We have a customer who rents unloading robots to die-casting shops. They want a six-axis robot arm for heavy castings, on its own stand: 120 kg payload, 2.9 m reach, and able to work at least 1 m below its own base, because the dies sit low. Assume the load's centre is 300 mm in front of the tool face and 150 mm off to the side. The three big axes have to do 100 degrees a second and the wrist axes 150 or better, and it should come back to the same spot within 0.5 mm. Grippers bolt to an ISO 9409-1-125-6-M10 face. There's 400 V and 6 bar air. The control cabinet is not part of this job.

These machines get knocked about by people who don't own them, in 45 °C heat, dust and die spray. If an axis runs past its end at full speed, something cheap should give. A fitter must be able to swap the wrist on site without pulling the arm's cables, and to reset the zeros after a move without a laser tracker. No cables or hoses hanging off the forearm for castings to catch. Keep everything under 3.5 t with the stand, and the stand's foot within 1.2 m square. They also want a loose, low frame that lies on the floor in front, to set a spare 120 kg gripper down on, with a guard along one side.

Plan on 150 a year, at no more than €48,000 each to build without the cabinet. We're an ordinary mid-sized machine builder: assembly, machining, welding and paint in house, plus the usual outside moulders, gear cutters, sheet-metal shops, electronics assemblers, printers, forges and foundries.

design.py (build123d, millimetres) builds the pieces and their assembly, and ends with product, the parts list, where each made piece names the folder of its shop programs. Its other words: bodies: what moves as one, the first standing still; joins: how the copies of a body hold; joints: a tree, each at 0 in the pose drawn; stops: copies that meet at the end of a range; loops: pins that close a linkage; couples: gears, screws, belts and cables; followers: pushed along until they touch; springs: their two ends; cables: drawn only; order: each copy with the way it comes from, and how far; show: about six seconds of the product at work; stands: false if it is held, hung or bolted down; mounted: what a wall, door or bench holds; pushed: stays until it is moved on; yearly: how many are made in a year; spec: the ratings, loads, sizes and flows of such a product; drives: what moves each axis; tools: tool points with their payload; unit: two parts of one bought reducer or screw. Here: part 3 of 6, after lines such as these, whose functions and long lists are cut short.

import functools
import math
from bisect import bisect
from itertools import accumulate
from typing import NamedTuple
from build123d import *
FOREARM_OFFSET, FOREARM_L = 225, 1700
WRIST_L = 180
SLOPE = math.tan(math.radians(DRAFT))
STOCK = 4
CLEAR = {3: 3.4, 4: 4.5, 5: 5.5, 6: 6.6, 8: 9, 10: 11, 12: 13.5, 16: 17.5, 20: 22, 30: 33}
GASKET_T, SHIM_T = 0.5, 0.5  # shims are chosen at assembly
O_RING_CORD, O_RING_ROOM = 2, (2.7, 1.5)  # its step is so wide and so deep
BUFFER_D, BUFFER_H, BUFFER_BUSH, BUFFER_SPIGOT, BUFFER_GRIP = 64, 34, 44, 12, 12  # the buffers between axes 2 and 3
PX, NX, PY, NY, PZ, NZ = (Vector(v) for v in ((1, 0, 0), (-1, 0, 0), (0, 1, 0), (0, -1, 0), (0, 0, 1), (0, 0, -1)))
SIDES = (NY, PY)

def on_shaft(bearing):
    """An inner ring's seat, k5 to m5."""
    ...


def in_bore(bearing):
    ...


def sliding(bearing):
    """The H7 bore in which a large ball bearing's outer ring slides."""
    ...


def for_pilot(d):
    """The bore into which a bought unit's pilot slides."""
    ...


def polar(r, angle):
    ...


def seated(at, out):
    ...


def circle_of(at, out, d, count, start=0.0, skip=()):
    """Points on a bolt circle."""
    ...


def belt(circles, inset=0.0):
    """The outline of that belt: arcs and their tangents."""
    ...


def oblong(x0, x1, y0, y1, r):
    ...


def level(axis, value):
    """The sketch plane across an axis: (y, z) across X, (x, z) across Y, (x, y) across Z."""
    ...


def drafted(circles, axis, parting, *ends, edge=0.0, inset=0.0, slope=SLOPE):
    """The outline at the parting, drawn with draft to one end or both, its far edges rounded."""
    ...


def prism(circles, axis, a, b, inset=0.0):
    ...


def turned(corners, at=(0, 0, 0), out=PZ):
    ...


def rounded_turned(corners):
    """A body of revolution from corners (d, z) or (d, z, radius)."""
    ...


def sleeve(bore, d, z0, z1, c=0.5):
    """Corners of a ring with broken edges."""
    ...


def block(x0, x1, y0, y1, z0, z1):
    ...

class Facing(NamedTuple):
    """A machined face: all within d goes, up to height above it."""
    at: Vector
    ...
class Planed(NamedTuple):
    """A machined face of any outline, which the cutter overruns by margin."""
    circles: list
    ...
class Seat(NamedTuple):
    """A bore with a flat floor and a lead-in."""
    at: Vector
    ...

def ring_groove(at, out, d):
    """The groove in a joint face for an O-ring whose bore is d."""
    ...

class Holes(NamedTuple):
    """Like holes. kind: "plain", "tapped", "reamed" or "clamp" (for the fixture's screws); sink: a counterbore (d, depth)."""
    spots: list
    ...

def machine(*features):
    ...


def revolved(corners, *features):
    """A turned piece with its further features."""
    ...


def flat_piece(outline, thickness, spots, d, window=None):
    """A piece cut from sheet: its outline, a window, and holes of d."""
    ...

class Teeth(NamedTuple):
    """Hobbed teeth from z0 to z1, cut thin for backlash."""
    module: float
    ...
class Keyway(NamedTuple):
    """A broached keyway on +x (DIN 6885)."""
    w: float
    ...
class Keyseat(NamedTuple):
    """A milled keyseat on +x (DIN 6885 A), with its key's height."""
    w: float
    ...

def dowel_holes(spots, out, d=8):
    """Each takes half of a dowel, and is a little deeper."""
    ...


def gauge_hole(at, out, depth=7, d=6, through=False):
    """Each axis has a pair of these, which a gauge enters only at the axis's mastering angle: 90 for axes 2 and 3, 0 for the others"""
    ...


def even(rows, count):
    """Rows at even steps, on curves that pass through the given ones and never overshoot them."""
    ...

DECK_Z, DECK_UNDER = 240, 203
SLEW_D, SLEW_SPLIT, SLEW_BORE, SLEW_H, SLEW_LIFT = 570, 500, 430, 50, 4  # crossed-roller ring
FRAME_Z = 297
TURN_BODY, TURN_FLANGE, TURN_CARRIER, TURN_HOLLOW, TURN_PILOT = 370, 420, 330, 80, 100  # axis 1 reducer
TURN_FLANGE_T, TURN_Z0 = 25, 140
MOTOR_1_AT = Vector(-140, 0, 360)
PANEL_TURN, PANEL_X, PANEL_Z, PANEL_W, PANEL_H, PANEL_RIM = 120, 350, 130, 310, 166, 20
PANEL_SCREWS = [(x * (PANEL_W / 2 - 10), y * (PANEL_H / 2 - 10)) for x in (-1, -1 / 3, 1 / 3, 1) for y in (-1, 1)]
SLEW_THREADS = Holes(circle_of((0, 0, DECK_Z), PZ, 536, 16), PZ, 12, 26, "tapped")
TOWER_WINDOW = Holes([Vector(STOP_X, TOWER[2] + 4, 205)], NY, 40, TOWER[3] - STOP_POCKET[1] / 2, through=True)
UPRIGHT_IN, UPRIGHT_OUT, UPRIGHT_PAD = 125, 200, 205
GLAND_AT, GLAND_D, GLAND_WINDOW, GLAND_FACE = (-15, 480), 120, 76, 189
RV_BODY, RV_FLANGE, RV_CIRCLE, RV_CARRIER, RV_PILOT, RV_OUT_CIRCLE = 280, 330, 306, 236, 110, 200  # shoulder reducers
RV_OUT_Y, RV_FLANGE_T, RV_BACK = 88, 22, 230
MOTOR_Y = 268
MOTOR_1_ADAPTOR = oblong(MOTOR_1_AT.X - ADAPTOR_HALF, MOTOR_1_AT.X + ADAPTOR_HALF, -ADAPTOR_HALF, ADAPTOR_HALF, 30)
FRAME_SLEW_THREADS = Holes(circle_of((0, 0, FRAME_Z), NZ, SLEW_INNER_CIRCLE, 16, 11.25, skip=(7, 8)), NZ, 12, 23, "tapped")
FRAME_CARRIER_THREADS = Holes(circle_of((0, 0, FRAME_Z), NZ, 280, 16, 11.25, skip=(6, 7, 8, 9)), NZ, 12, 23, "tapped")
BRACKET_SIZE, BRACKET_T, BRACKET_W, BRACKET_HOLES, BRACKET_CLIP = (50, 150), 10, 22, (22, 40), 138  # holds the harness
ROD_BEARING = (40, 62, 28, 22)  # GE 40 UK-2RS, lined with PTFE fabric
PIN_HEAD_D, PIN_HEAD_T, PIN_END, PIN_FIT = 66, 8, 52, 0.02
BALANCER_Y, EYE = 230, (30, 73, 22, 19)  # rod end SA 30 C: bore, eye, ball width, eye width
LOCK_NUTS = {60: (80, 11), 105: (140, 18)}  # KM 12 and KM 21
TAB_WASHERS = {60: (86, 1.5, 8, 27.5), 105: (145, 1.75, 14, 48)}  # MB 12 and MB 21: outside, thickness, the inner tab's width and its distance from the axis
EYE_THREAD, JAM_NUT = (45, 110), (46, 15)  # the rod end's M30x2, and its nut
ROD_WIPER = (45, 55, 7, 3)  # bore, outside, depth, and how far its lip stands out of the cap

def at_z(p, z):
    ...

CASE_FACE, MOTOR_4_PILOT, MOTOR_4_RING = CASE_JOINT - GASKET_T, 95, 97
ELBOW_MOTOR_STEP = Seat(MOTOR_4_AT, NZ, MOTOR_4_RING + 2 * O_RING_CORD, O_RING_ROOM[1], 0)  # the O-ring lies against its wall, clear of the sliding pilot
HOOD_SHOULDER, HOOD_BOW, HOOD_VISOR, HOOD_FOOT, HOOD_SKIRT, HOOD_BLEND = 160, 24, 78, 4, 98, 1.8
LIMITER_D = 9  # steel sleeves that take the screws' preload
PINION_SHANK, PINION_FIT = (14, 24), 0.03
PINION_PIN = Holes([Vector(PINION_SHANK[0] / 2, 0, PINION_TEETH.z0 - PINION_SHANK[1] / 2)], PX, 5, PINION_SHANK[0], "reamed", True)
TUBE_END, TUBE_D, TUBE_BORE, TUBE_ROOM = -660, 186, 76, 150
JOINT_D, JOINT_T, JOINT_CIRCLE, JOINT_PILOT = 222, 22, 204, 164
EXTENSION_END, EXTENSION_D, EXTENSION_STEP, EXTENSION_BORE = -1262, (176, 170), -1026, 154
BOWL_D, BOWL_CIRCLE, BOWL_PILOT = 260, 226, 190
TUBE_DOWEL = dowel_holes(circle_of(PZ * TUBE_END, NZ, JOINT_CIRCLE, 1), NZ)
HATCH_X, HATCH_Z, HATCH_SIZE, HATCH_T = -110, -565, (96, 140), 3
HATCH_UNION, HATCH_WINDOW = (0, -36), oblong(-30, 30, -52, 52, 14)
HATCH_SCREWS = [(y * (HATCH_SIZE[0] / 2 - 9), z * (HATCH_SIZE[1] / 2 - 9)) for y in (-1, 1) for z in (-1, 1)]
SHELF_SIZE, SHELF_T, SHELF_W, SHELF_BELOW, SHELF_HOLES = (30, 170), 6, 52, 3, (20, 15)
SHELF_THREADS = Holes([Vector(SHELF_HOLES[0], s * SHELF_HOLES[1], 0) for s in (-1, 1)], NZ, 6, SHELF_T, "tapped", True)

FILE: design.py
def make_forearm_hatch():
    with BuildPart() as hatch:
        with BuildSketch():
            RectangleRounded(*HATCH_SIZE, 9)
            with Locations(HATCH_UNION):
                Circle(AIR_CUT / 2, mode=Mode.SUBTRACT)
            with Locations(*HATCH_SCREWS, *[(p.Y, SHELF_BELOW + p.X) for p in SHELF_THREADS.spots]):
                Circle(CLEAR[6] / 2, mode=Mode.SUBTRACT)
        extrude(amount=HATCH_T)
    return hatch.part


def make_hatch_gasket():
    w, h = (s / 2 for s in HATCH_SIZE)
    return flat_piece(belt(oblong(-w, w, -h, h, 9)), GASKET_T, HATCH_SCREWS, CLEAR[6], belt(HATCH_WINDOW))

EXTENSION = [(EXTENSION_BORE, TUBE_END + 5), (JOINT_PILOT - 0.08, TUBE_END + 5, 1), (JOINT_PILOT - 0.08, TUBE_END), (JOINT_D, TUBE_END, 1.5), (JOINT_D, TUBE_END - JOINT_T, 1.5),
             (EXTENSION_D[0], TUBE_END - JOINT_T), (EXTENSION_D[0], EXTENSION_STEP + 4), (EXTENSION_D[1], EXTENSION_STEP), (EXTENSION_D[1], EXTENSION_END + 46),
             (BOWL_PILOT, EXTENSION_END + JOINT_T + 7), (BOWL_PILOT, EXTENSION_END + JOINT_T), (BOWL_D - 2, EXTENSION_END + JOINT_T, 6), (BOWL_D - 2, EXTENSION_END, 1), (BOWL_PILOT - 0.04, EXTENSION_END),
             (BOWL_PILOT - 0.04, EXTENSION_END - 5, 1), (EXTENSION_BORE, EXTENSION_END - 5)]
EXTENSION_HOLES = [Holes(circle_of(PZ * TUBE_END, PZ, JOINT_CIRCLE, 12, 15), PZ, CLEAR[10], JOINT_T, through=True),
                   Holes(circle_of(PZ * EXTENSION_END, NZ, BOWL_CIRCLE, 12), NZ, CLEAR[10], JOINT_T, through=True),
                   Holes(circle_of(PZ * EXTENSION_END, NZ, JOINT_CIRCLE, 12, 15), NZ, 11, JOINT_T, through=True)]  # a long bit reaches the upper screws through these
WRIST_DOWEL_AT = polar(BOWL_CIRCLE / 2, 7.5)
EXTENSION_DOWELS = [dowel_holes(TUBE_DOWEL.spots, PZ), dowel_holes([Vector(*WRIST_DOWEL_AT, EXTENSION_END)], NZ)]


def make_forearm_extension():
    return revolved(EXTENSION, *EXTENSION_HOLES, *EXTENSION_DOWELS)


# ---------------------------------------------------------------- Wrist: origin on axis 5, which is y
BOWL_TOP, BOWL_BOTTOM = FOREARM_L + EXTENSION_END, 268
WRIST_GAP, NEAR_FACE, FAR_FACE, GEAR_FLOOR = 78, 110, 152, 108
WRIST_BEARING, WRIST_SEAL, IDLER_BEARING = (90, 125, 18), (90, 110, 8), (25, 52, 15)  # 61918-2RS, 6205
WRIST_BEARING_Y = 90
# Axis 5: bevel pair 1 x 112/42 through three idlers x reducer 41 = 109.3. The reducer comes last, so the gears' play is 0.8 minutes at the flange
TILT_TEETH, IDLER_TEETH, DRIVE_TEETH = Teeth(1.5, 112, 133, 145), Teeth(1.5, 50, 133, 145), Teeth(1.5, 42, 132, 146)
RV5_BODY, RV5_FLANGE, RV5_CIRCLE, RV5_CARRIER, RV5_OUT_CIRCLE = 154, 186, 172, 124, 90  # axis 5 reducer
RV5_SEAT, RV5_FLANGE_T, RV5_BACK = 106, 14, 130
RV5_OUT_RING = 105  # the O-ring round the output's bolt circle
IDLER_Z = [TILT_TEETH.pitch_r + IDLER_TEETH.pitch_r * k for k in (1, 3, 5)]
DRIVE_Z = IDLER_Z[-1] + IDLER_TEETH.pitch_r + DRIVE_TEETH.pitch_r
IDLER_BOSS, IDLER_SEAT = 131, 20
BOWL = [(0, BOWL_BOTTOM), (176, BOWL_BOTTOM, 30), (BOWL_D, 335, 90), (BOWL_D, BOWL_TOP + 12), (0, BOWL_TOP + 12)]
BOWL_ROOM = [(0, BOWL_BOTTOM + 13), (166, BOWL_BOTTOM + 13, 18), (BOWL_D - 28, 340, 60), (BOWL_D - 28, 392, 10), (156, 392, 4), (156, BOWL_TOP + 60), (0, BOWL_TOP + 60)]
FAR_ARM = [(0, 0, 113), (122, 138, -60), (0, DRIVE_Z, 62), (-122, 138, -60)]
NEAR_ARM = [(0, 0, 102), (152, 150, -85), (40, 300, 27), (-40, 300, 27), (-152, 150, -85)]
GEAR_RIM = 16
NEAR_COVER = [(0, 0, 96), (140, 140, -82), (0, 196, 52), (-140, 140, -82)]
NEAR_COVER_H = 30
FAR_SCREWS = [(0, -104), *[(s * x, z) for s in (-1, 1) for x, z in ((62, -83), (100, -30), (98, 35), (67, 94), (53, 158), (53, 224), (53, 291), (50, 357))], (0, DRIVE_Z + 53)]
NEAR_SCREWS = [(s * x, z) for s in (-1, 1) for x, z in ((54, -64), (73, 42), (32, 220))]
GEARBOX_SEAT = BOWL_TOP - 26

WRIST_FAR_FACE = Planed(FAR_ARM, "Y", FAR_FACE, STOCK + 1, 4)
WRIST_TOP = Facing(PZ * BOWL_TOP, PZ, BOWL_D + 10, 14)
WRIST_RECESS = Seat(PZ * BOWL_TOP, PZ, for_pilot(BOWL_PILOT), BOWL_TOP - GEARBOX_SEAT)
WRIST_THREADS = Holes(circle_of(PZ * BOWL_TOP, PZ, BOWL_CIRCLE, 12), PZ, 10, 21, "tapped")
WRIST_GEARBOX_THREADS = Holes([Vector(x * 82, y * 28, GEARBOX_SEAT) for x in (-1, 1) for y in (-1, 1)], PZ, 8, GEARBOX_SEAT - 392, "tapped", True)
WRIST_DOWELS = [dowel_holes([Vector(*WRIST_DOWEL_AT, BOWL_TOP)], PZ), dowel_holes([Vector(86, 0, GEARBOX_SEAT)], PZ)]  # they clock the wrist, and the angle gearbox
WRIST_NEAR_FACES = [Facing(Vector(0, -NEAR_FACE, z), NY, d) for z, d in ((0, 216), (110, 200), (196, 150))]
WRIST_NEAR_SEATS = [Seat(NY * NEAR_FACE, NY, sliding(WRIST_BEARING), NEAR_FACE - WRIST_BEARING_Y + 0.5),  # this bearing floats; the reducer's own bearing locates the tilting housing
                    Seat(NY * (WRIST_BEARING_Y - 0.5), NY, WRIST_SEAL[1], WRIST_BEARING_Y - WRIST_GAP + 1)]
WRIST_REDUCER_FACE = Facing(PY * RV5_SEAT, PY, RV5_FLANGE + 2)
WRIST_REDUCER_SEAT = Seat(PY * RV5_SEAT, PY, for_pilot(RV5_BODY), RV5_SEAT - WRIST_GAP + 1, 1.4 * O_RING_CORD)
WRIST_REDUCER_THREADS = Holes(circle_of(PY * RV5_SEAT, PY, RV5_CIRCLE, 12, 15), PY, 8, 18, "tapped")
WRIST_IDLER_FACES = [Facing(Vector(0, IDLER_BOSS, z), PY, 50) for z in IDLER_Z]
WRIST_IDLER_SEATS = [Seat(Vector(0, IDLER_BOSS, z), PY, IDLER_BEARING[0], IDLER_SEAT, 0.5) for z in IDLER_Z]
WRIST_IDLER_THREADS = Holes([Vector(0, IDLER_BOSS - IDLER_SEAT, z) for z in IDLER_Z], PY, 10, 18, "tapped")
DRIVE_SEAL, DRIVE_WALL = (40, 52, 7), 80
DRIVE_SHOULDER = GEAR_FLOOR - DRIVE_SEAL[2] - 2
WRIST_DRIVE_SEATS = [Seat(Vector(0, GEAR_FLOOR, DRIVE_Z), PY, DRIVE_SEAL[1], GEAR_FLOOR - DRIVE_SHOULDER), Seat(Vector(0, DRIVE_SHOULDER, DRIVE_Z), PY, DRIVE_SEAL[0] + 4, DRIVE_SHOULDER - DRIVE_WALL + 1, 0)]
WRIST_FAR_THREADS = Holes([Vector(x, FAR_FACE, z) for x, z in FAR_SCREWS], PY, 6, 13, "tapped")
WRIST_NEAR_THREADS = Holes([Vector(x, -NEAR_FACE, z) for x, z in NEAR_SCREWS], NY, 6, 12, "tapped")
WRIST_PLUGS = [(s * x, z) for s in (-1, 1) for x, z in ((42, 100), (32, 165))]
WRIST_FILLERS = [Holes([out * 112 + PY * 134], out, 10, 19, "tapped", True) for out in (PX, NX)]
WRIST_FIXTURE_HOLES = Holes([Vector(x, GEAR_FLOOR, z) for x, z in WRIST_PLUGS], PY, 10, GEAR_FLOOR - WRIST_GAP, "tapped", True)
WRIST_CLAMPS = Holes([Vector(x, -NEAR_FACE - STOCK, z) for x, z in WRIST_PLUGS], NY, 8.5, NEAR_FACE + STOCK - WRIST_GAP, "clamp", True, (14, 11))
WRIST_CLAMP_THREADS = Holes([p + PY * WRIST_CLAMPS.sink[1] for p in WRIST_CLAMPS.spots], NY, 10, 16, "tapped")  # for the plugs that shut them
BOWL_PORT_WAY = Vector(polar(1, 246))
BOWL_PORT = Holes([BOWL_PORT_WAY * (BOWL_D / 2) + PZ * 366], BOWL_PORT_WAY, 10, 16, "tapped", True)
WRIST_GAUGE = gauge_hole((-102, -95, 0), NX, 9)


@functools.cache
def wrist_casting():
    with BuildPart() as outside:
        add(rounded_turned(BOWL))
        add(drafted(oblong(-200, 200, BOWL_TOP + 5.5, BOWL_TOP + 60, 8), "Y", 0, -140, 140, slope=-SLOPE), mode=Mode.SUBTRACT)
        add(drafted(FAR_ARM, "Y", 35, FAR_FACE + STOCK, inset=-0.6))
        add(drafted(NEAR_ARM, "Y", -35, -NEAR_FACE - STOCK, edge=3, inset=-0.6))
        add(drafted(FAR_ARM, "Y", FAR_FACE + 10, GEAR_FLOOR, inset=GEAR_RIM + 1, edge=3), mode=Mode.SUBTRACT)
        for z in IDLER_Z:
            add(drafted([(0, z, 20)], "Y", GEAR_FLOOR - 1, IDLER_BOSS + 2))
    with BuildPart() as room:
        add(rounded_turned(BOWL_ROOM))
        add(block(-150, 150, DRIVE_WALL, 150, 250, 450), mode=Mode.SUBTRACT)
        add(prism(oblong(-17, 17, 170, 345, 8), "Y", -103, -87))
        add(drafted(oblong(-18, 18, 150, 228, 10), "Y", -88, -NEAR_FACE - 35))
    gap = drafted(oblong(-150, 150, -150, BOWL_BOTTOM + 3, 20), "Y", 0, -WRIST_GAP, WRIST_GAP, edge=8, slope=0.02)
    return outside.part, [room.part, gap.fuse(drafted([(0, 0, RV5_BODY / 2 - 3)], "Y", WRIST_GAP - 6, GEAR_FLOOR + 20))]


def make_wrist_housing():
    outside, cores = wrist_casting()
    with BuildPart() as wrist:
        add(outside)
        add(cores, mode=Mode.SUBTRACT)
        machine(WRIST_FAR_FACE, WRIST_TOP, WRIST_RECESS, WRIST_THREADS, WRIST_GEARBOX_THREADS, *WRIST_NEAR_FACES, *WRIST_NEAR_SEATS, *WRIST_IDLER_FACES,
                *WRIST_IDLER_SEATS, WRIST_IDLER_THREADS, *WRIST_DRIVE_SEATS, WRIST_FAR_THREADS, WRIST_NEAR_THREADS, WRIST_FIXTURE_HOLES, *WRIST_FILLERS, WRIST_CLAMPS)
        machine(WRIST_REDUCER_FACE, WRIST_REDUCER_SEAT, WRIST_REDUCER_THREADS, *WRIST_DOWELS, BOWL_PORT, WRIST_GAUGE, WRIST_CLAMP_THREADS)
    return wrist.part


FAR_COVER_T = 5


def make_wrist_gear_cover():
    return flat_piece(belt(FAR_ARM, 1), FAR_COVER_T, FAR_SCREWS, CLEAR[6])


def make_wrist_gasket():
    return flat_piece(belt(FAR_ARM, 1), GASKET_T, FAR_SCREWS, CLEAR[6], belt(FAR_ARM, GEAR_RIM + 1))


COVER_STOCK, COVER_GRIP = 2, 10
NEAR_COVER_FACE = Planed(NEAR_COVER, "Z", 0, -COVER_STOCK - 1, 3)
NEAR_COVER_HOLES = Holes([Vector(x, y, COVER_GRIP) for x, y in NEAR_SCREWS], PZ, CLEAR[6], COVER_GRIP, through=True)


def flutes(spots, ways, r, z0, z1, slope=0.05):
    """A recess for each screw, open toward its way."""
    return [drafted([(x, y, r), (x + 40 * u, y + 40 * v, r + 6)], "Z", z0, z1, slope=-slope) for (x, y), (u, v) in zip(spots, ways)]


@functools.cache
def cable_cover_casting():
    ways = [polar(1, math.degrees(math.atan2(y - 196 * (y > 100), x))) for x, y in NEAR_SCREWS]
    with BuildPart() as room:
        add(drafted(NEAR_COVER, "Z", -COVER_STOCK, -20, inset=5, slope=0.1))
        add(drafted(NEAR_COVER, "Z", -COVER_STOCK, NEAR_COVER_H - 8.5, inset=5, edge=8, slope=0.1))
        add(flutes(NEAR_SCREWS, ways, 10, -21, NEAR_COVER_H), mode=Mode.SUBTRACT)
    with BuildPart() as cover:
        add(drafted(NEAR_COVER, "Z", -COVER_STOCK, NEAR_COVER_H - 4, edge=12, slope=0.1))
        add(drafted([(0, 0, 62)], "Z", NEAR_COVER_H - 6, NEAR_COVER_H, edge=3, slope=0.4))
        add(flutes(NEAR_SCREWS, ways, 6.5, COVER_GRIP, NEAR_COVER_H + 1), mode=Mode.SUBTRACT)
    return cover.part, [room.part]


def make_wrist_cable_cover():
    outside, cores = cable_cover_casting()
    with BuildPart() as cover:
        add(outside)
        add(cores, mode=Mode.SUBTRACT)
        machine(NEAR_COVER_FACE, NEAR_COVER_HOLES)
    return cover.part


def make_cable_cover_gasket():
    return flat_piece(belt(NEAR_COVER), GASKET_T, NEAR_SCREWS, CLEAR[6], belt(NEAR_COVER, 20))


TILT_SIDE, TRUNNION_PILOT, TRUNNION_CIRCLE = 72, 50, 70
TRUNNION_SHOULDER = WRIST_BEARING_Y + WRIST_BEARING[2]
TRUNNION = [(40, TILT_SIDE - 5, 2), (TRUNNION_PILOT - 0.04, TILT_SIDE - 5, 1), (TRUNNION_PILOT - 0.04, TILT_SIDE), (on_shaft(WRIST_BEARING), TILT_SIDE, 1.5), (on_shaft(WRIST_BEARING), TRUNNION_SHOULDER),
            (101, TRUNNION_SHOULDER), (101, TRUNNION_SHOULDER + 6, 1), (40, TRUNNION_SHOULDER + 6, 6)]
TRUNNION_HOLES = Holes(circle_of(PZ * (TRUNNION_SHOULDER + 6), PZ, TRUNNION_CIRCLE, 6), PZ, CLEAR[8], TRUNNION_SHOULDER + 6 - TILT_SIDE, through=True, sink=(14, 12))
IDLER_END = IDLER_BOSS + IDLER_BEARING[2]
IDLER_BORE, IDLER_HUB, IDLER_HEAD = in_bore(IDLER_BEARING), 68, 136
IDLER = [(IDLER_BORE, IDLER_BOSS, 1), (IDLER_HUB, IDLER_BOSS, 0.5), (IDLER_HUB, IDLER_TEETH.z0), (IDLER_TEETH.tip_d, IDLER_TEETH.z0), (IDLER_TEETH.tip_d, IDLER_TEETH.z1), (IDLER_HUB, IDLER_TEETH.z1),
         (IDLER_HUB, IDLER_END + 3, 0.5), (46, IDLER_END + 3, 0.5), (46, IDLER_END), (IDLER_BORE, IDLER_END)]
IDLER_PIN = [(CLEAR[10], IDLER_BOSS - IDLER_SEAT + 1), (IDLER_BEARING[0] - PIN_FIT, IDLER_BOSS - IDLER_SEAT + 1, 1), (IDLER_BEARING[0] - PIN_FIT, IDLER_END), (33, IDLER_END), (33, IDLER_END + 4, 1),
             (17, IDLER_END + 4), (17, IDLER_HEAD), (CLEAR[10], IDLER_HEAD)]
# The pinion slides with its keyed shank into the gearbox's hollow shaft, the tilt gear onto the reducer's keyed shaft; a central screw draws each against its shoulder
DRIVE_BORE, GEARBOX_HALF, SHANK_L, PINION_HEAD = 30, 56, 32, 125
SHANK_D = DRIVE_BORE - PIN_FIT
RV5_SHAFT, TILT_SHOULDER, TILT_WEB, TILT_WASHER = 22, 114, 140, (9, 28, 3)
TILT_GEAR_BORE = RV5_SHAFT + PIN_FIT
DRIVE_PINION = [(CLEAR[12], GEARBOX_HALF - SHANK_L), (SHANK_D, GEARBOX_HALF - SHANK_L, 1), (SHANK_D, GEARBOX_HALF), (DRIVE_SEAL[0], GEARBOX_HALF, 1.5), (DRIVE_SEAL[0], DRIVE_TEETH.z0),
                (DRIVE_TEETH.tip_d, DRIVE_TEETH.z0), (DRIVE_TEETH.tip_d, DRIVE_TEETH.z1), (20, DRIVE_TEETH.z1), (20, PINION_HEAD), (CLEAR[12], PINION_HEAD)]
TILT_GEAR = [(TILT_GEAR_BORE, TILT_SHOULDER, 1), (40, TILT_SHOULDER, 0.5), (40, TILT_TEETH.z0), (TILT_TEETH.tip_d, TILT_TEETH.z0), (TILT_TEETH.tip_d, TILT_TEETH.z1),
             (150, TILT_TEETH.z1, 0.5), (150, TILT_WEB), (TILT_GEAR_BORE, TILT_WEB, 0.5)]
TILT_KEYWAY = Keyway(6, RV5_SHAFT / 2 + 2.8, TILT_SHOULDER, TILT_WEB)
DRIVE_KEY = Keyseat(8, DRIVE_BORE / 2 - 4, GEARBOX_HALF - 29, GEARBOX_HALF - 4, 7)


def make_tilt_gear():
    return revolved(TILT_GEAR, TILT_TEETH, TILT_KEYWAY)


def make_trunnion():
    return revolved(TRUNNION, TRUNNION_HOLES)


def make_idler():
    return revolved(IDLER, IDLER_TEETH)


def make_idler_pin():
    return revolved(IDLER_PIN)


def make_drive_pinion():
    return revolved(DRIVE_PINION, DRIVE_TEETH, DRIVE_KEY)


# ---------------------------------------------------------------- Tilting housing: the flange looks along -z
TILT_NOSE_D, TILT_FRONT, TILT_BACK = 180, -156, 62
RV6_BODY, RV6_FLANGE, RV6_CIRCLE, RV6_CARRIER = 130, 159, 146, 108  # axis 6 reducer
RV6_SEAT, RV6_FLANGE_T, RV6_BACK, RV6_OUT, MOTOR_6_Z = -132, 16, -96, -160, -72
# A blunt block, humped on one side for the slack of the motor's leads. z; from and to in x; half the width; corner radius
TILT_JOINT_ROW, ROW_CROWN = (-128, 198, 67, 44), 0.8
TILT_ROWS = [(-153, -86, 116, 52, 36), (-146, -94, 131, 61, 41), (-126, -104, 144, 67, 44), (-85, -118, 150, 67, 44), (-30, -128, 152, 67, 44), (10, -128, 170, 67, 44), (48, *TILT_JOINT_ROW),
             (TILT_BACK + 6, *TILT_JOINT_ROW)]
TILT_ROOM = [(-141, -50, 110, 48, 30), (-122, -90, 135, 57, 36), (-85, -107, 141, 58, 36), (-30, -114, 143, 58, 36), (12, -114, 160, 58, 36), (44, -102, 172, 55, 32), (TILT_BACK + STOCK, -102, 172, 55, 32)]
TILT_NOSE = [(0, TILT_FRONT - 10), (TILT_NOSE_D, TILT_FRONT - 10), (TILT_NOSE_D, -126, 8), (148, -112, 6), (148, -99, 10), (141, -84, 4), (0, -84)]
MOTOR_COVER_SCREWS = [(x, s * 22) for x in (TILT_JOINT_ROW[0] + 15, TILT_JOINT_ROW[1] - 15) for s in (-1, 1)]
MOTOR_COVER_ROWS = [(-COVER_STOCK, *TILT_JOINT_ROW), (55, -125, 196, 65, 44), (98, -112, 186, 62, 43), (132, -76, 158, 56, 41), (156, -28, 118, 44, 35), (168, 14, 78, 25, 21)]


def hull(rows, count):
    """A smooth solid along Z through rounded oblongs (z, x0, x1, half the width, corner radius)."""
    return Solid.make_loft([level("Z", z) * belt(row_outline(*row)) for z, *row in even(rows, count)])


def row_outline(x0, x1, half, r):
    """Its short sides are crowned, which gives them draft."""
    a, b, c, d = oblong(x0 + ROW_CROWN, x1 - ROW_CROWN, -half, half, r)
    return [a, b, (x1 - r, 0, r), c, d, (x0 + r, 0, r)]


TILT_FACE = Facing(PZ * TILT_FRONT, NZ, TILT_NOSE_D + 10, 12)
TILT_RIM = row_outline(*TILT_JOINT_ROW)
TILT_JOINT = Planed(TILT_RIM, "Z", TILT_BACK, STOCK + 3, 8)
TILT_RECESS = Seat(PZ * TILT_FRONT, NZ, RV6_FLANGE + 3, RV6_SEAT - TILT_FRONT)
TILT_BORE = Seat(PZ * RV6_SEAT, NZ, for_pilot(RV6_BODY), RV6_BACK + 2 - RV6_SEAT)
TILT_THREADS = Holes(circle_of(PZ * RV6_SEAT, NZ, RV6_CIRCLE, 12, 15), NZ, 6, 11, "tapped")
TILT_FACES = [Facing(out * TILT_SIDE, out, 130) for out in SIDES]
TILT_PILOTS = [Seat(out * TILT_SIDE, out, d, 6) for out, d in zip(SIDES, (TRUNNION_PILOT, for_pilot(TRUNNION_PILOT)))]
TILT_GROOVE = ring_groove(PY * TILT_SIDE, PY, RV5_OUT_RING)
TILT_CABLE_HOLE = Seat(NY * (TILT_SIDE - 6), NY, 42, 14, 0)
TILT_SIDE_THREADS = [Holes(circle_of(NY * TILT_SIDE, NY, TRUNNION_CIRCLE, 6), NY, 8, 18, "tapped", True),
                     Holes(circle_of(PY * TILT_SIDE, PY, RV5_OUT_CIRCLE, 8, 22.5), PY, 10, 21, "tapped", True)]
TILT_COVER_THREADS = Holes([Vector(x, y, TILT_BACK) for x, y in MOTOR_COVER_SCREWS], PZ, 6, 12, "tapped")
TILT_GAUGES = [gauge_hole((TILT_JOINT_ROW[0], -12, 0), NX, 8), gauge_hole((0, TILT_NOSE_D / 2, TILT_FRONT + 12), PY, 5)]  # for axes 5 and 6


@functools.cache
def tilt_casting():
    with BuildPart() as outside:
        add(hull(TILT_ROWS, 18))
        add(drafted(oblong(-200, 200, TILT_FRONT - 50, TILT_ROWS[0][0] + 0.5, 8), "Y", 0, -100, 100, slope=-SLOPE), mode=Mode.SUBTRACT)
        with BuildPart():
            add(rounded_turned(TILT_NOSE))
            add(drafted(oblong(-200, 200, TILT_FRONT - 50, TILT_FRONT - 5.5, 8), "Y", 0, -100, 100, slope=-SLOPE), mode=Mode.SUBTRACT)
        add(drafted([(0, 0, 60)], "Y", 0, -TILT_SIDE - STOCK, TILT_SIDE + STOCK))
    with BuildPart() as core:
        add(hull(TILT_ROOM, 14))
        add([rounded_turned(TILT_NOSE), *[drafted([(0, 0, 62)], "Y", s * 66, s * 54, slope=0.5) for s in (-1, 1)]], mode=Mode.SUBTRACT)
        add(rounded_turned([(0, TILT_FRONT - 45), (RV6_FLANGE - 3, TILT_FRONT - 45), (RV6_FLANGE - 3, RV6_SEAT - 4), (RV6_BODY - 6, RV6_SEAT - 3), (RV6_BODY - 6, -70, 6), (100, -62), (0, -62)]))
        add(drafted(oblong(-140, 210, TILT_BACK + STOCK - 1, TILT_BACK + 45, 4), "Y", 0, -76, 76, slope=0))
    return outside.part, [core.part]


def make_tilt_housing():
    outside, cores = tilt_casting()
    with BuildPart() as housing:
        add(outside)
        add(cores, mode=Mode.SUBTRACT)
        machine(TILT_FACE, TILT_JOINT, TILT_RECESS, TILT_BORE, TILT_THREADS, *TILT_FACES, *TILT_PILOTS, TILT_GROOVE, TILT_CABLE_HOLE, *TILT_SIDE_THREADS, TILT_COVER_THREADS, *TILT_GAUGES)
    return housing.part


MOTOR_COVER_ROOM = [(-22, -120, 190, 59, 36), (-COVER_STOCK, -123, 193, 62, 39), (55, -120, 191, 60, 39), (96, -107, 181, 57, 38), (128, -72, 154, 51, 36), (151, -26, 115, 40, 31), (162, 15, 77, 23, 19)]
MOTOR_COVER_FACE = Planed(TILT_RIM, "Z", 0, -COVER_STOCK - 1, 8)
MOTOR_COVER_HOLES = Holes([Vector(x, y, COVER_GRIP) for x, y in MOTOR_COVER_SCREWS], PZ, CLEAR[6], COVER_GRIP, through=True)


@functools.cache
def motor_cover_casting():
    ways, top = [(math.copysign(1, x), 0) for x, _ in MOTOR_COVER_SCREWS], MOTOR_COVER_ROWS[-1][0]
    with BuildPart() as room:
        add(hull(MOTOR_COVER_ROOM, 16))
        add(flutes(MOTOR_COVER_SCREWS, ways, 11, -23, top, SLOPE), mode=Mode.SUBTRACT)
    with BuildPart() as cover:
        add(hull(MOTOR_COVER_ROWS, 14))
        add(flutes(MOTOR_COVER_SCREWS, ways, 6.5, COVER_GRIP, top, SLOPE), mode=Mode.SUBTRACT)
    return cover.part, [room.part]


def make_motor_cover():
    outside, cores = motor_cover_casting()
    with BuildPart() as cover:
        add(outside)
        add(cores, mode=Mode.SUBTRACT)
        machine(MOTOR_COVER_FACE, MOTOR_COVER_HOLES)
    return cover.part


def make_motor_cover_gasket():
    return flat_piece(belt(TILT_RIM), GASKET_T, MOTOR_COVER_SCREWS, CLEAR[6], belt(row_outline(*TILT_ROOM[-1][1:])))


# Tool flange ISO 9409-1-125-6-M10
FLANGE_D, FLANGE_CIRCLE, FLANGE_RECESS, RECESS_DEPTH = 160, 125, 80, 8
TOOL_FLANGE = [(0, RECESS_DEPTH - WRIST_L), (FLANGE_RECESS, RECESS_DEPTH - WRIST_L), (FLANGE_RECESS, -WRIST_L, 1), (FLANGE_D, -WRIST_L, 1.5), (FLANGE_D, RV6_OUT + 3, 1),
               (for_pilot(RV6_CARRIER), RV6_OUT + 3, 0.5), (for_pilot(RV6_CARRIER), RV6_OUT), (0, RV6_OUT)]
FLANGE_THREADS = Holes(circle_of(NZ * WRIST_L, NZ, FLANGE_CIRCLE, 6, 30), NZ, 10, WRIST_L + RV6_OUT + 3, "tapped", True)
FLANGE_DOWEL = Holes(circle_of(NZ * WRIST_L, NZ, FLANGE_CIRCLE, 1), NZ, 10, 12, "reamed")
FLANGE_HOLES = Holes(circle_of(NZ * (WRIST_L - RECESS_DEPTH), NZ, 58, 8), NZ, CLEAR[8], WRIST_L - RECESS_DEPTH + RV6_OUT, through=True, sink=(14, 8))
RV6_DOWEL = dowel_holes([Vector(-47, 0, RV6_OUT)], NZ)  # it clocks the flange on its pilot, and backs up the screws' friction
FLANGE_DRIVE_SLOT = Planed([(RV6_DOWEL.spots[0].X + s, 0, RV6_DOWEL.d / 2) for s in (-1, 1)], "Z", RV6_OUT - RV6_DOWEL.depth, RV6_DOWEL.depth)
FLANGE_GAUGE = gauge_hole((0, FLANGE_D / 2, 12 - WRIST_L), PY)


def make_tool_flange():
    return revolved(TOOL_FLANGE, FLANGE_THREADS, FLANGE_DOWEL, FLANGE_HOLES, FLANGE_DRIVE_SLOT, FLANGE_GAUGE)


# ---------------------------------------------------------------- Motor flanges, gland plates and connector plate
RV_FACE = UPRIGHT_PAD + RV_FLANGE_T
MAIN_PILOT, MAIN_CIRCLE = 114.3, 200  # the flange of 180 frame servo motors
MOTOR_FLANGE_T = 18  # one O-ring lies in the chamfer on the reducer's pilot, and one in the step round the motor's
MOTOR_FLANGE = [(for_pilot(RV_BODY), RV_FACE, 1.4 * O_RING_CORD), (RV_FLANGE, RV_FACE, 1), (RV_FLANGE, RV_FACE + MOTOR_FLANGE_T, 3), (262, RV_FACE + MOTOR_FLANGE_T), (240, MOTOR_Y, 2),
                (MAIN_PILOT + 2 * O_RING_ROOM[0], MOTOR_Y), (MAIN_PILOT + 2 * O_RING_ROOM[0], MOTOR_Y - O_RING_ROOM[1]), (for_pilot(MAIN_PILOT), MOTOR_Y - O_RING_ROOM[1], 0.3),
                (for_pilot(MAIN_PILOT), RV_FACE + 14), (240, RV_FACE + 6), (for_pilot(RV_BODY), RV_FACE + 6)]
MOTOR_FLANGE_HOLES = Holes(circle_of(PZ * (RV_FACE + MOTOR_FLANGE_T), PZ, RV_CIRCLE, 12, 15), PZ, CLEAR[12], MOTOR_FLANGE_T, through=True)
MOTOR_FLANGE_THREADS = Holes(circle_of(PZ * MOTOR_Y, PZ, MAIN_CIRCLE, 4, 45), PZ, 12, 20, "tapped")
GREASE_PORTS = Holes(circle_of(PZ * MOTOR_Y, PZ, 210, 2, 90), PZ, 10, MOTOR_Y - RV_FACE - 6, "tapped", True)  # to fill and to drain the reducer
GLAND_T, GLAND_THREAD = 10, 32
GLAND_PLATE = [(0, 0), (GLAND_D, 0, 0.5), (GLAND_D, GLAND_T, 2), (0, GLAND_T)]
GLAND_TAP = Holes([PZ * GLAND_T], PZ, GLAND_THREAD, GLAND_T, "tapped", True)
GLAND_HOLES = Holes(circle_of(PZ * GLAND_T, PZ, GLAND_D - 20, 4, 45), PZ, CLEAR[6], GLAND_T, through=True)


def make_motor_flange():
    return revolved(MOTOR_FLANGE, MOTOR_FLANGE_HOLES, MOTOR_FLANGE_THREADS, GREASE_PORTS)


def make_gland_plate():
    return revolved(GLAND_PLATE, GLAND_TAP, GLAND_HOLES)


PANEL_T, PANEL_GASKET_T, PANEL_GAP = 4, 3, 2  # the gasket as cut, and as squeezed
POWER_AT, POWER_CUT, POWER_PITCH = (-64, -32), (108, 35), (130, 32)  # housing size 24 B
SIGNAL_AT, SIGNAL_CUT, SIGNAL_PITCH = (52, -40), 28, 30
AIR_AT, AIR_THREAD = (87, -40), 20
AIR_CUT = AIR_THREAD + 0.5
EARTH_AT, BRACKET_AT = (-30, -1), (19, -60)
BATTERY_AT, BATTERY_PITCH = (118, -34), 40
BRAKE_AT, BRAKE_BOARD, BUTTON_PITCH = (-64, 34), (134, 52), 26
MEASURE_AT, MEASURE_BOARD = (68, 26), (120, 64)
BOARD_T, BOARD_EDGE, SPACER_D, SPACER_L = 1.6, 5, 4.2, 14  # the buttons end 1 below the plate's face
BUTTONS = [*[((k % 3 - 0.3) * BUTTON_PITCH, (0.5 - k // 3) * BUTTON_PITCH) for k in range(6)], (-54, 0)]  # one for each brake, and the enable button that must be held with it
BUTTON_SPOTS, BUTTON_HOLE = [(BRAKE_AT[0] + x, BRAKE_AT[1] + y) for x, y in BUTTONS], 10
WELL_D, WELL_H, WELL_GRIP = 20, 12, 6  # each button lies at the bottom of its own well in a guard
WELL_SCREWS = [(-32, -16), (-32, 16), (60, 0)]
WELL_SPOTS = [(BRAKE_AT[0] + x, BRAKE_AT[1] + y) for x, y in WELL_SCREWS]


def corners_of(at, size):
    return [(at[0] + x * size[0] / 2, at[1] + y * size[1] / 2) for x in (-1, 1) for y in (-1, 1)]


def board_holes(size, at=(0, 0)):
    return corners_of(at, [s - 2 * BOARD_EDGE for s in size])


SPACER_SPOTS = board_holes(BRAKE_BOARD, BRAKE_AT) + board_holes(MEASURE_BOARD, MEASURE_AT)
BATTERY_SPOTS = [(BATTERY_AT[0], BATTERY_AT[1] + s * BATTERY_PITCH / 2) for s in (-1, 1)]
POWER_SPOTS, SIGNAL_SPOTS = corners_of(POWER_AT, POWER_PITCH), corners_of(SIGNAL_AT, (SIGNAL_PITCH, SIGNAL_PITCH))
BRACKET_SPOTS = [(BRACKET_AT[0], BRACKET_AT[1] + y) for y in BRACKET_HOLES]
PANEL_DRILLED = [Holes([Vector(x, y, PANEL_T) for x, y in spots], PZ, d, PANEL_T, kind, True)
                 for spots, d, kind in ((POWER_SPOTS + WELL_SPOTS, 4, "tapped"), (SIGNAL_SPOTS, 3, "tapped"), (SPACER_SPOTS, SPACER_D, "plain"), (BATTERY_SPOTS, CLEAR[3], "plain"))]


def panel_outline():
    """The plate as the laser cuts it."""
    with BuildSketch() as plate:
        RectangleRounded(PANEL_W, PANEL_H, 10)
        with Locations(POWER_AT):
            RectangleRounded(*POWER_CUT, 3, mode=Mode.SUBTRACT)
        for spots, d in (([*PANEL_SCREWS, *BRACKET_SPOTS, EARTH_AT], CLEAR[6]), ([SIGNAL_AT], SIGNAL_CUT), ([AIR_AT], AIR_CUT), (BUTTON_SPOTS, BUTTON_HOLE)):
            with Locations(*spots):
                Circle(d / 2, mode=Mode.SUBTRACT)
    return plate.sketch


def make_connector_plate():
    with BuildPart() as plate:
        extrude(panel_outline(), amount=PANEL_T)
        machine(*PANEL_DRILLED)
    return plate.part


def make_button_guard():
    with BuildPart() as guard:
        with BuildSketch():
            RectangleRounded(*BRAKE_BOARD, 6)
            with Locations(*BUTTONS):
                Circle(WELL_D / 2, mode=Mode.SUBTRACT)
        extrude(amount=WELL_H)
        machine(Holes([Vector(x, y, WELL_H) for x, y in WELL_SCREWS], PZ, CLEAR[4], WELL_H, through=True, sink=(9, WELL_H - WELL_GRIP)))
    return guard.part


def make_panel_gasket():
    outline = oblong(-PANEL_W / 2, PANEL_W / 2, -PANEL_H / 2, PANEL_H / 2, 10)
    window = oblong(PANEL_RIM - PANEL_W / 2, PANEL_W / 2 - PANEL_RIM, PANEL_RIM - PANEL_H / 2, PANEL_H / 2 - PANEL_RIM, 12)
    return flat_piece(belt(outline), PANEL_GASKET_T, PANEL_SCREWS, CLEAR[6], belt(window))


def bare_board(size):
    with BuildPart() as board:
        with BuildSketch():
            Rectangle(*size)
            with Locations(*board_holes(size)):
                Circle(1.6, mode=Mode.SUBTRACT)
        extrude(amount=BOARD_T)
    return board.part


def make_brake_board():
    return bare_board(BRAKE_BOARD)


def make_measurement_board():
    return bare_board(MEASURE_BOARD)


# ---------------------------------------------------------------- Bought parts, to their catalogue sizes
HEADS = {3: (5.5, 2.5), 4: (7, 3), 5: (8.5, 4), 6: (10, 5), 8: (13, 6), 10: (16, 8), 12: (18, 10), 16: (24, 14), 20: (30, 17), 30: (45, 22)}  # ISO 4762: head, key


def hexagon(flats, z0, z1):
    return Solid.extrude(Face(Wire.make_polygon([(*polar(flats / math.sqrt(3), 60 * k), z0) for k in range(6)])), PZ * (z1 - z0))


@functools.cache
def cap_screw(d, length):
    head, key = HEADS[d]
    with BuildPart() as screw:
        add(turned([(0, -length), (d, -length, min(0.6, d / 10)), (d, 0), (head, 0), (head, d, d / 10), (0, d)]))
        add(hexagon(key, 0.45 * d, d), mode=Mode.SUBTRACT)
    return screw.part


def make_plug_screw():
    with BuildPart() as plug:
        add(turned(sleeve(0, 10, -10, 0)))
        add(hexagon(5, -5, 0), mode=Mode.SUBTRACT)
    return plug.part


def make_compression_limiter():
    return revolved([(6.4, 0), (LIMITER_D + 0.08, 0, 0.3), (LIMITER_D + 0.08, HOOD_FOOT), (12, HOOD_FOOT), (12, HOOD_FOOT + 1), (6.4, HOOD_FOOT + 1)])


def bearing_rings(bore, d, width, one_rib=False):
    """Inner ring with its raceway (an NJ ring has a rib at z = 0 only); outer ring with its shields and the rolling elements that run in it."""
    race, land, shield = (bore + share * (d - bore) for share in (0.22, 0.32, 0.72))
    near, far = 0.3 * width, 0.7 * width
    far_side = [(race, width, 0.6)] if one_rib else [(race, far), (land, far), (land, width)]
    return (revolved([(bore, 0, 0.6), (land, 0), (land, near), (race, near), *far_side, (bore, width, 0.6)]),
            revolved([(land + 0.1, 0.3), (shield, 0.3), (shield, 0), (d, 0, 0.6), (d, width, 0.6), (shield, width), (shield, width - 0.3), (land + 0.1, width - 0.3),
                      (land + 0.1, far - 0.05), (race + 0.1, far - 0.05), (race + 0.1, near + 0.05), (land + 0.1, near + 0.05)]))


SEAL_OVER = 0.25  # the press allowance of a rubber-covered seal (DIN 3760)


def lip_seal(bore, d, width):
    return revolved([(bore, width * 0.3), (bore + 3, 0), (d + SEAL_OVER, 0, 0.6), (d + SEAL_OVER, width, 0.6), (d - 4, width), (d - 4, 2), (bore + 5, 2), (bore + 3, width - 1), (bore, width * 0.6)])


def make_rod_wiper():
    bore, d, depth, lip = ROD_WIPER
    return revolved([(bore + 3, 0), (d + SEAL_OVER, 0, 0.6), (d + SEAL_OVER, depth), (bore + 5, depth), (bore + 1.5, depth + lip), (bore, depth + lip), (bore, depth + lip - 1), (bore + 3, depth - 2)])


def shim(bore, d):
    return revolved([(bore + 0.2, 0), (d, 0), (d, SHIM_T), (bore + 0.2, SHIM_T)])


IN_CHAMFER, IN_STEP = (0.42 * O_RING_CORD,) * 2, (O_RING_CORD / 2, O_RING_ROOM[1] / 2)  # how far an O-ring's middle lies from the pilot, and behind the joint face


def o_ring(pilot, seat):
    with BuildPart() as ring:
        Torus(pilot / 2 + seat[0], O_RING_CORD / 2)
    return ring.part


def in_groove(groove):
    """Where an O-ring's middle lies."""
    return seated(groove.at + groove.out * IN_STEP[1], groove.out)

def make_buffer():
    return revolved([(CLEAR[20], -BUFFER_SPIGOT), (BUFFER_BUSH, -BUFFER_SPIGOT, 1), (BUFFER_BUSH, 1), (BUFFER_D, 1, 2), (BUFFER_D, BUFFER_H, 2), (32, BUFFER_H), (32, BUFFER_GRIP), (CLEAR[20], BUFFER_GRIP)])


def make_grease_nipple():
    with BuildPart() as nipple:
        add(hexagon(7, 0, 3))
        add(turned([(0, -5), (6, -5, 0.5), (6, 3), (4.8, 5), (6.5, 7.5), (4, 10), (0, 10)]))
    return nipple.part


def make_drain_plug():
    with BuildPart() as plug:
        add(hexagon(24, 0, 12))
        add(turned([(0, -16), (18, -16, 1), (18, 0), (0, 0)]))
    return plug.part


def make_tower_cap():
    return revolved([(0, 2), (46, 2, 1), (46, 0), (TOWER_WINDOW.d + 0.4, 0), (TOWER_WINDOW.d + 0.4, -10, 1), (34, -10), (34, -1), (0, -1)])


def make_button_boot():
    """Origin on the plate's face; a pip under its dome presses the button."""
    return revolved([(7, -3), (BUTTON_HOLE + 0.5, -3, 0.4), (BUTTON_HOLE + 0.5, 0), (14, 0), (14, 1.5, 0.5), (10, 1.5), (7, 4), (0, 4), (0, -0.7), (3, -0.7), (3, 2.5), (7, 1.5)])


SEALING_WASHER = (12.2, 18, 1.5)  # it keeps the oil out of the drive pinion's bore
SHIMS = {"Crank": (100, 120), "Tube": (110, 122)}
SOCKET_TOP, SOCKET_NOSE, PLUG_END, SOCKET_NUT_T = 24, -20, -44, 3
PLUG_MOUTH = -SHELF_T - SOCKET_NUT_T - 2
SOCKET_NUTS = {"Power": (18, 22), "Signal": (12, 15)}  # thread, flats


def connector_keys(c, play):
    r = c.thread / 2 - 2
    return [block(r - 1.2 - 2 * play, r + 0.5, -0.8 - play, 0.8 + play, SOCKET_NOSE + 1 - 5 * play, -8).rotate(Axis.Z, turn) for turn in (0, c.code)]


def shelf_socket(c):
    d = c.thread
    with BuildPart() as socket:
        add(turned([(0, -8), (d - 4, -8), (d - 4, SOCKET_NOSE), (d, SOCKET_NOSE, 0.6), (d, 0), (d + 4, 0), (d + 4, SOCKET_TOP - 8, 1), (d - 2, SOCKET_TOP), (0, SOCKET_TOP)]))
        add(connector_keys(c, 0))
    return socket.part


def shelf_plug(c):
    d = c.thread
    with BuildPart() as plug:
        add(turned([(0, -9), (d - 4.2, -9, 0.5), (d - 4.2, SOCKET_NOSE), (d, SOCKET_NOSE), (d, PLUG_MOUTH), (c.nut, PLUG_MOUTH, 0.5), (c.nut, -28, 0.5), (d + 1, -28), (d - 2, PLUG_END), (0, PLUG_END)]))
        add(connector_keys(c, 0.1), mode=Mode.SUBTRACT)
    return plug.part


def hex_nut(d, flats, height):
    with BuildPart() as nut:
        add(hexagon(flats, 0, height))
        machine(Holes([PZ * height], PZ, d, height, through=True))
    return nut.part


CLIPS, CLIP_W, CLIP_TAB = {"Base": 44, "Arm": 30, "Motor": 16}, 15, 1.6  # DIN 3016


def clip_centre(d):
    return Vector(d / 2 + 12, 0, d / 2 + 2)


def cable_clip(d):
    """A rubber-lined P-clip round y; origin under its screw."""
    centre = clip_centre(d)
    with BuildPart() as clip:
        add([turned(sleeve(d, d + 4, -CLIP_W / 2, CLIP_W / 2), centre, PY), block(-7, centre.X, -6, 6, 0, CLIP_TAB)])
        machine(Holes([PZ * CLIP_TAB], PZ, CLEAR[6], CLIP_TAB, through=True))
    return clip.part


LUG_T, LUG_MOUTH = 1, Vector(18, 0, 2.5)


def make_earth_lug():
    with BuildPart() as lug:
        add([prism([(0, 0, 6), (10, 0, 2.5)], "Z", 0, LUG_T), prism([(0, LUG_MOUTH.Z, 2.4)], "X", 9, LUG_MOUTH.X)])
        machine(Holes([PZ * LUG_T], PZ, 6.4, LUG_T, through=True))
    return lug.part


def ball_ring(bore, ball, width):
    with BuildPart() as ring:
        Sphere(ball / 2)
        add(turned(sleeve(bore, ball + 4, -width / 2, width / 2, 0.8)), mode=Mode.INTERSECT)
    return ring.part


def make_rod_bearing_outer():
    with BuildPart() as ring:
        add(turned(sleeve(0, ROD_BEARING[1], -ROD_BEARING[3] / 2, ROD_BEARING[3] / 2, 0.8)))
        Sphere(53.1 / 2, mode=Mode.SUBTRACT)
    return ring.part


def make_rod_end():
    with BuildPart() as end:
        add(turned(sleeve(0, EYE[1], -EYE[3] / 2, EYE[3] / 2, 2), out=PY))
        add(turned([(0, 27), (18, 27), (30, 40), (30, EYE_THREAD[1], 1.5), (0, EYE_THREAD[1])]))
        add(Solid.make_sphere(40.8 / 2).rotate(Axis.X, 90), mode=Mode.SUBTRACT)
    return end.part


def lock_nut(thread):
    d, width = LOCK_NUTS[thread]
    with BuildPart() as nut:
        add(turned([(thread, 0), (d - 9, 0), (d, 3), (d, width, 0.5), (thread, width)]))
        with PolarLocations(d / 2, 4):
            Box(7, d / 10, 3 * width, mode=Mode.SUBTRACT)
    return nut.part


def tab_washer(thread):
    """Its inner tab lies in the shaft's slot, and one outer tab is bent up into the nut."""
    (d, t, tab_w, tab_r), nut_d = TAB_WASHERS[thread], LOCK_NUTS[thread][0]
    root, bent = nut_d - 8, nut_d / 2 - 3.3
    rise = (d - root) / 2 * math.tan(math.radians(25))
    with BuildPart() as washer:
        add(turned([(thread + 0.2, 0), (root, 0), (d, rise), (d, rise + t), (root, t), (thread + 0.2, t)]))
        with PolarLocations(d / 2, 17, 180 / 17):
            Box(d - root - 1, nut_d / 12, 20, mode=Mode.SUBTRACT)
        add(block(bent + t, d, -nut_d / 12, nut_d / 12, -1, 10), mode=Mode.SUBTRACT)
        add([block(tab_r, thread / 2 + 1, -tab_w / 2, tab_w / 2, 0, t), block(bent, bent + t, 0.5 - nut_d / 20, nut_d / 20 - 0.5, t, t + 6)])
    return washer.part


def key_for(seat):
    with BuildPart() as key:
        add(seat.tools())
    return key.part


class Motor(NamedTuple):
    """An AC servo motor with brake and resolver; origin on its flange, the shaft points to -z."""
    side: float
    corner: float
    length: float
    flange: float
    pilot: float
    circle: float
    screw: int
    shaft: tuple
    cap: tuple
    kg: float
    spigot: float
    key: tuple = ()  # its width, and its top from the axis
    centre: tuple = ()  # the thread in the shaft's end, and its depth

    @property
    def tap(self):
        return Holes([NZ * self.shaft[1]], NZ, *self.centre, "tapped")

    @property
    def holes(self):
        return Holes(circle_of(PZ * self.flange, PZ, self.circle, 4, 45), PZ, CLEAR[self.screw], self.flange, through=True)

    def plug(self, k):
        """The mouth of the power (0) or resolver (1) plug, and the way it faces."""
        x = (k - 0.5) * self.side / 5
        if self.cap[0] > self.side:
            return Vector(x, -self.cap[0] / 2 - 34, self.length - self.cap[1] / 2), NY
        return Vector(x, 0, self.length + 14), PZ


MAIN_MOTOR = Motor(180, 228, 236, 18, MAIN_PILOT, MAIN_CIRCLE, 12, (32, 55), (184, 66), 27, 6, (10, 19), (10, 25))  # axes 1 and 3
ARM_MOTOR = MAIN_MOTOR._replace(length=380, kg=43)  # axis 2: the same frame with a longer stack
MID_MOTOR = Motor(115, 146, 280, 12, MOTOR_4_PILOT, 115, 8, (24, 28), (112, 60), 14, 6)
SMALL_MOTOR = Motor(86, 114, 190, 9, 80, 100, 6, (16, 30), (84, 50), 5, 3.5, (5, 10), (5, 16))


def motor_parts(m):
    """Housing with its stator, rotor, brake and resolver."""
    room, drum, d = round(0.76 * m.side), round(0.5 * m.side), m.shaft[0]
    coil_end, neck = round(0.58 * m.length), m.length - m.cap[1]
    with BuildPart() as stator:
        with BuildSketch():
            Rectangle(m.side, m.side)
            Circle(m.corner / 2, mode=Mode.INTERSECT)
        extrude(amount=neck)
        add(turned([(0, neck), (m.cap[0], neck, 3), (m.cap[0], m.length, 8), (0, m.length)]))
        add(turned([(0, -m.spigot), (m.pilot, -m.spigot, 0.8), (m.pilot, 0), (0, 0)]))
        with BuildSketch(Plane.XY.offset(m.flange)):
            with PolarLocations(m.circle / 2 + 20, 4, 45):
                SlotCenterToCenter(40, HEADS[m.screw][0] + 5)
        extrude(amount=m.length, mode=Mode.SUBTRACT)
        if m.cap[0] > m.side:
            add(block(-32, 32, -m.cap[0] / 2 - 12, -m.side / 2 + 6, neck + 10, m.length - 10))
        for k in (0, 1):
            at, out = m.plug(k)
            add(turned([(0, -22), (m.side / 5 - 4 - 3 * k, -22), (m.side / 5 - 4 - 3 * k, 0, 1), (0, 0)], at, out))
        add(turned([(0, -m.spigot), (d + 0.1, -m.spigot), (d + 0.1, m.flange + 12), (drum + 2, m.flange + 12), (drum + 2, coil_end), (room, coil_end), (room, m.length - 24),
                    (0, m.length - 24)]), mode=Mode.SUBTRACT)
        machine(m.holes)
    with BuildPart() as rotor:
        add(turned([(0, -m.shaft[1]), (d, -m.shaft[1], 0.6), (d, m.flange + 12.5), (drum, m.flange + 12.5), (drum, coil_end + 4), (d, coil_end + 4), (d, m.length - 26), (0, m.length - 26)]))
        if m.key:
            add(block(0, m.key[1], -m.key[0] / 2, m.key[0] / 2, -m.shaft[1] + 4, -m.spigot - 5))
            machine(m.tap)
        else:
            machine(Seat(NZ * m.shaft[1], NZ, PINION_SHANK[0], PINION_SHANK[1] + 1, 0.5),
                    Holes([Vector(d / 2, 0, PINION_SHANK[1] / 2 - m.shaft[1])], PX, PINION_PIN.d, d, through=True))
    split_z = (coil_end + 2 * (m.length - 24)) / 3
    return stator.part, rotor.part, revolved(sleeve(d + 1, room, coil_end + 4.5, split_z)), revolved([(d + 1, split_z + 2), (room, split_z + 2), (room, split_z + 5),
                                                                                                    (d + 24, split_z + 5), (d + 24, m.length - 27), (d + 1, m.length - 27)])


INPUT_HEAD = -144


def make_input_gear():
    """The pinion of a main reducer: it slides on its motor's keyed shaft, and a central screw holds it. Origin on the motor's flange."""
    (d, end), (key_w, key_top) = MAIN_MOTOR.shaft, MAIN_MOTOR.key
    return revolved([(d + 0.02, -8, 0.6), (46, -8, 1), (46, -68, 2), (28, -68), (28, -158, 1), (17, -158), (17, INPUT_HEAD), (CLEAR[10], INPUT_HEAD), (CLEAR[10], -end), (d + 0.02, -end)],
                    Keyway(key_w, key_top + 0.3, -end, -8))


def input_bore(at):
    return turned([(0, 0), (48, 0), (48, -70), (30, -70), (30, -160), (0, -160)], at)


RV_HOLES = Holes(circle_of(PZ * RV_BACK, PZ, RV_OUT_CIRCLE, 12, 15), PZ, CLEAR[16], RV_BACK - RV_OUT_Y, through=True, sink=(26, 16))


def make_shoulder_reducer_case():
    return revolved([(RV_CARRIER + 0.2, 100), (RV_BODY, 100, 2), (RV_BODY, UPRIGHT_PAD), (RV_FLANGE, UPRIGHT_PAD, 1), (RV_FLANGE, RV_FACE, 1), (RV_BODY, RV_FACE), (RV_BODY, RV_FACE + 5, 1),
                     (RV_CARRIER + 0.2, RV_FACE + 5), (RV_CARRIER + 0.2, 200.1), (256.2, 200.1), (256.2, 124.9), (RV_CARRIER + 0.2, 124.9)],
                    Holes(circle_of(PZ * RV_FACE, PZ, RV_CIRCLE, 12, 15), PZ, CLEAR[12], RV_FLANGE_T, through=True))


def make_shoulder_reducer_carrier():
    with BuildPart() as carrier:
        add(turned([(0, RV_OUT_Y - 6), (RV_PILOT, RV_OUT_Y - 6, 1), (RV_PILOT, RV_OUT_Y), (RV_CARRIER, RV_OUT_Y, 1), (RV_CARRIER, 125), (256, 125), (256, 200), (RV_CARRIER, 200),
                    (RV_CARRIER, RV_BACK, 1), (0, RV_BACK)]))
        add(input_bore(PZ * MOTOR_Y), mode=Mode.SUBTRACT)
        machine(RV_HOLES)
    return carrier.part


TURN_TOP = DECK_Z + TURN_FLANGE_T
TURN_MOTOR_STEP = ring_groove(MOTOR_1_AT, PZ, MAIN_PILOT)  # for the motor's O-ring
TURN_MOTOR_THREADS = Holes(circle_of(MOTOR_1_AT, PZ, MAIN_MOTOR.circle, 4, 45), PZ, MAIN_MOTOR.screw, 22, "tapped")


def make_turn_reducer_case():
    return revolved([(TURN_CARRIER + 0.2, TURN_Z0 + 4), (TURN_BODY, TURN_Z0 + 4, 2), (TURN_BODY, DECK_Z), (TURN_FLANGE, DECK_Z, 1), (TURN_FLANGE, TURN_TOP, 1), (TURN_CARRIER + 0.2, TURN_TOP),
                     (TURN_CARRIER + 0.2, 245.1), (348.2, 245.1), (348.2, 164.9), (TURN_CARRIER + 0.2, 164.9)],
                    Holes(circle_of(PZ * TURN_TOP, PZ, 395, 16, 11.25, skip=(7, 8)), PZ, CLEAR[10], TURN_FLANGE_T, through=True))


def make_turn_reducer_carrier():
    """With its hollow for the harness and its motor adaptor."""
    with BuildPart() as carrier:
        add(turned([(TURN_HOLLOW, TURN_Z0, 5), (TURN_CARRIER, TURN_Z0, 1), (TURN_CARRIER, 165), (348, 165), (348, 245), (TURN_CARRIER, 245), (TURN_CARRIER, TURN_TOP + 1), (350, TURN_TOP + 1),
                    (350, FRAME_Z, 1), (TURN_PILOT, FRAME_Z), (TURN_PILOT, FRAME_Z + 8, 1), (TURN_HOLLOW, FRAME_Z + 8, 2)]))
        add([prism([(MOTOR_1_AT.X, 0, 30)], "Z", FRAME_Z, FRAME_Z + 1), prism(MOTOR_1_ADAPTOR, "Z", FRAME_Z + 1, MOTOR_1_AT.Z)])
        add(input_bore(MOTOR_1_AT), mode=Mode.SUBTRACT)
        machine(Seat(MOTOR_1_AT, PZ, MAIN_MOTOR.pilot, MAIN_MOTOR.spigot + 1), TURN_MOTOR_STEP, TURN_MOTOR_THREADS,
                Holes([at_z(p, TURN_Z0) for p in FRAME_CARRIER_THREADS.spots], NZ, CLEAR[12], FRAME_Z - TURN_Z0, through=True, sink=(20, 7)))
    return carrier.part


SLEW_GRIP = SLEW_H - 13


def make_slewing_outer_ring():
    top, middle = DECK_Z + SLEW_H, DECK_Z + SLEW_H / 2 + 2
    return revolved([(SLEW_SPLIT + 0.2, DECK_Z), (SLEW_D, DECK_Z, 1), (SLEW_D, top, 1), (SLEW_SPLIT + 0.2, top), (SLEW_SPLIT + 0.2, middle + 8), (SLEW_SPLIT + 16.2, middle), (SLEW_SPLIT + 0.2, middle - 8)],
                    Holes([at_z(p, top) for p in SLEW_THREADS.spots], PZ, CLEAR[12], SLEW_H, through=True, sink=(20, SLEW_H - SLEW_GRIP)))


def make_slewing_inner_ring():
    low, middle = DECK_Z + SLEW_LIFT, DECK_Z + SLEW_H / 2 + 2
    return revolved([(SLEW_BORE, low, 1), (SLEW_SPLIT, low, 1), (SLEW_SPLIT, middle - 8), (SLEW_SPLIT + 16, middle), (SLEW_SPLIT, middle + 8), (SLEW_SPLIT, FRAME_Z, 1), (SLEW_BORE, FRAME_Z, 1)],
                    Holes([at_z(p, low) for p in FRAME_SLEW_THREADS.spots], NZ, CLEAR[12], FRAME_Z - low, through=True, sink=(20, 13)))


MOTOR_5_Z = BOWL_TOP - 6
GEARBOX_MOTOR_STEP = ELBOW_MOTOR_STEP._replace(at=PZ * MOTOR_5_Z, out=PZ)  # for the motor's O-ring
GEARBOX_MOTOR_THREADS = Holes(circle_of(PZ * MOTOR_5_Z, PZ, MID_MOTOR.circle, 4, 45), PZ, 8, 20, "tapped")
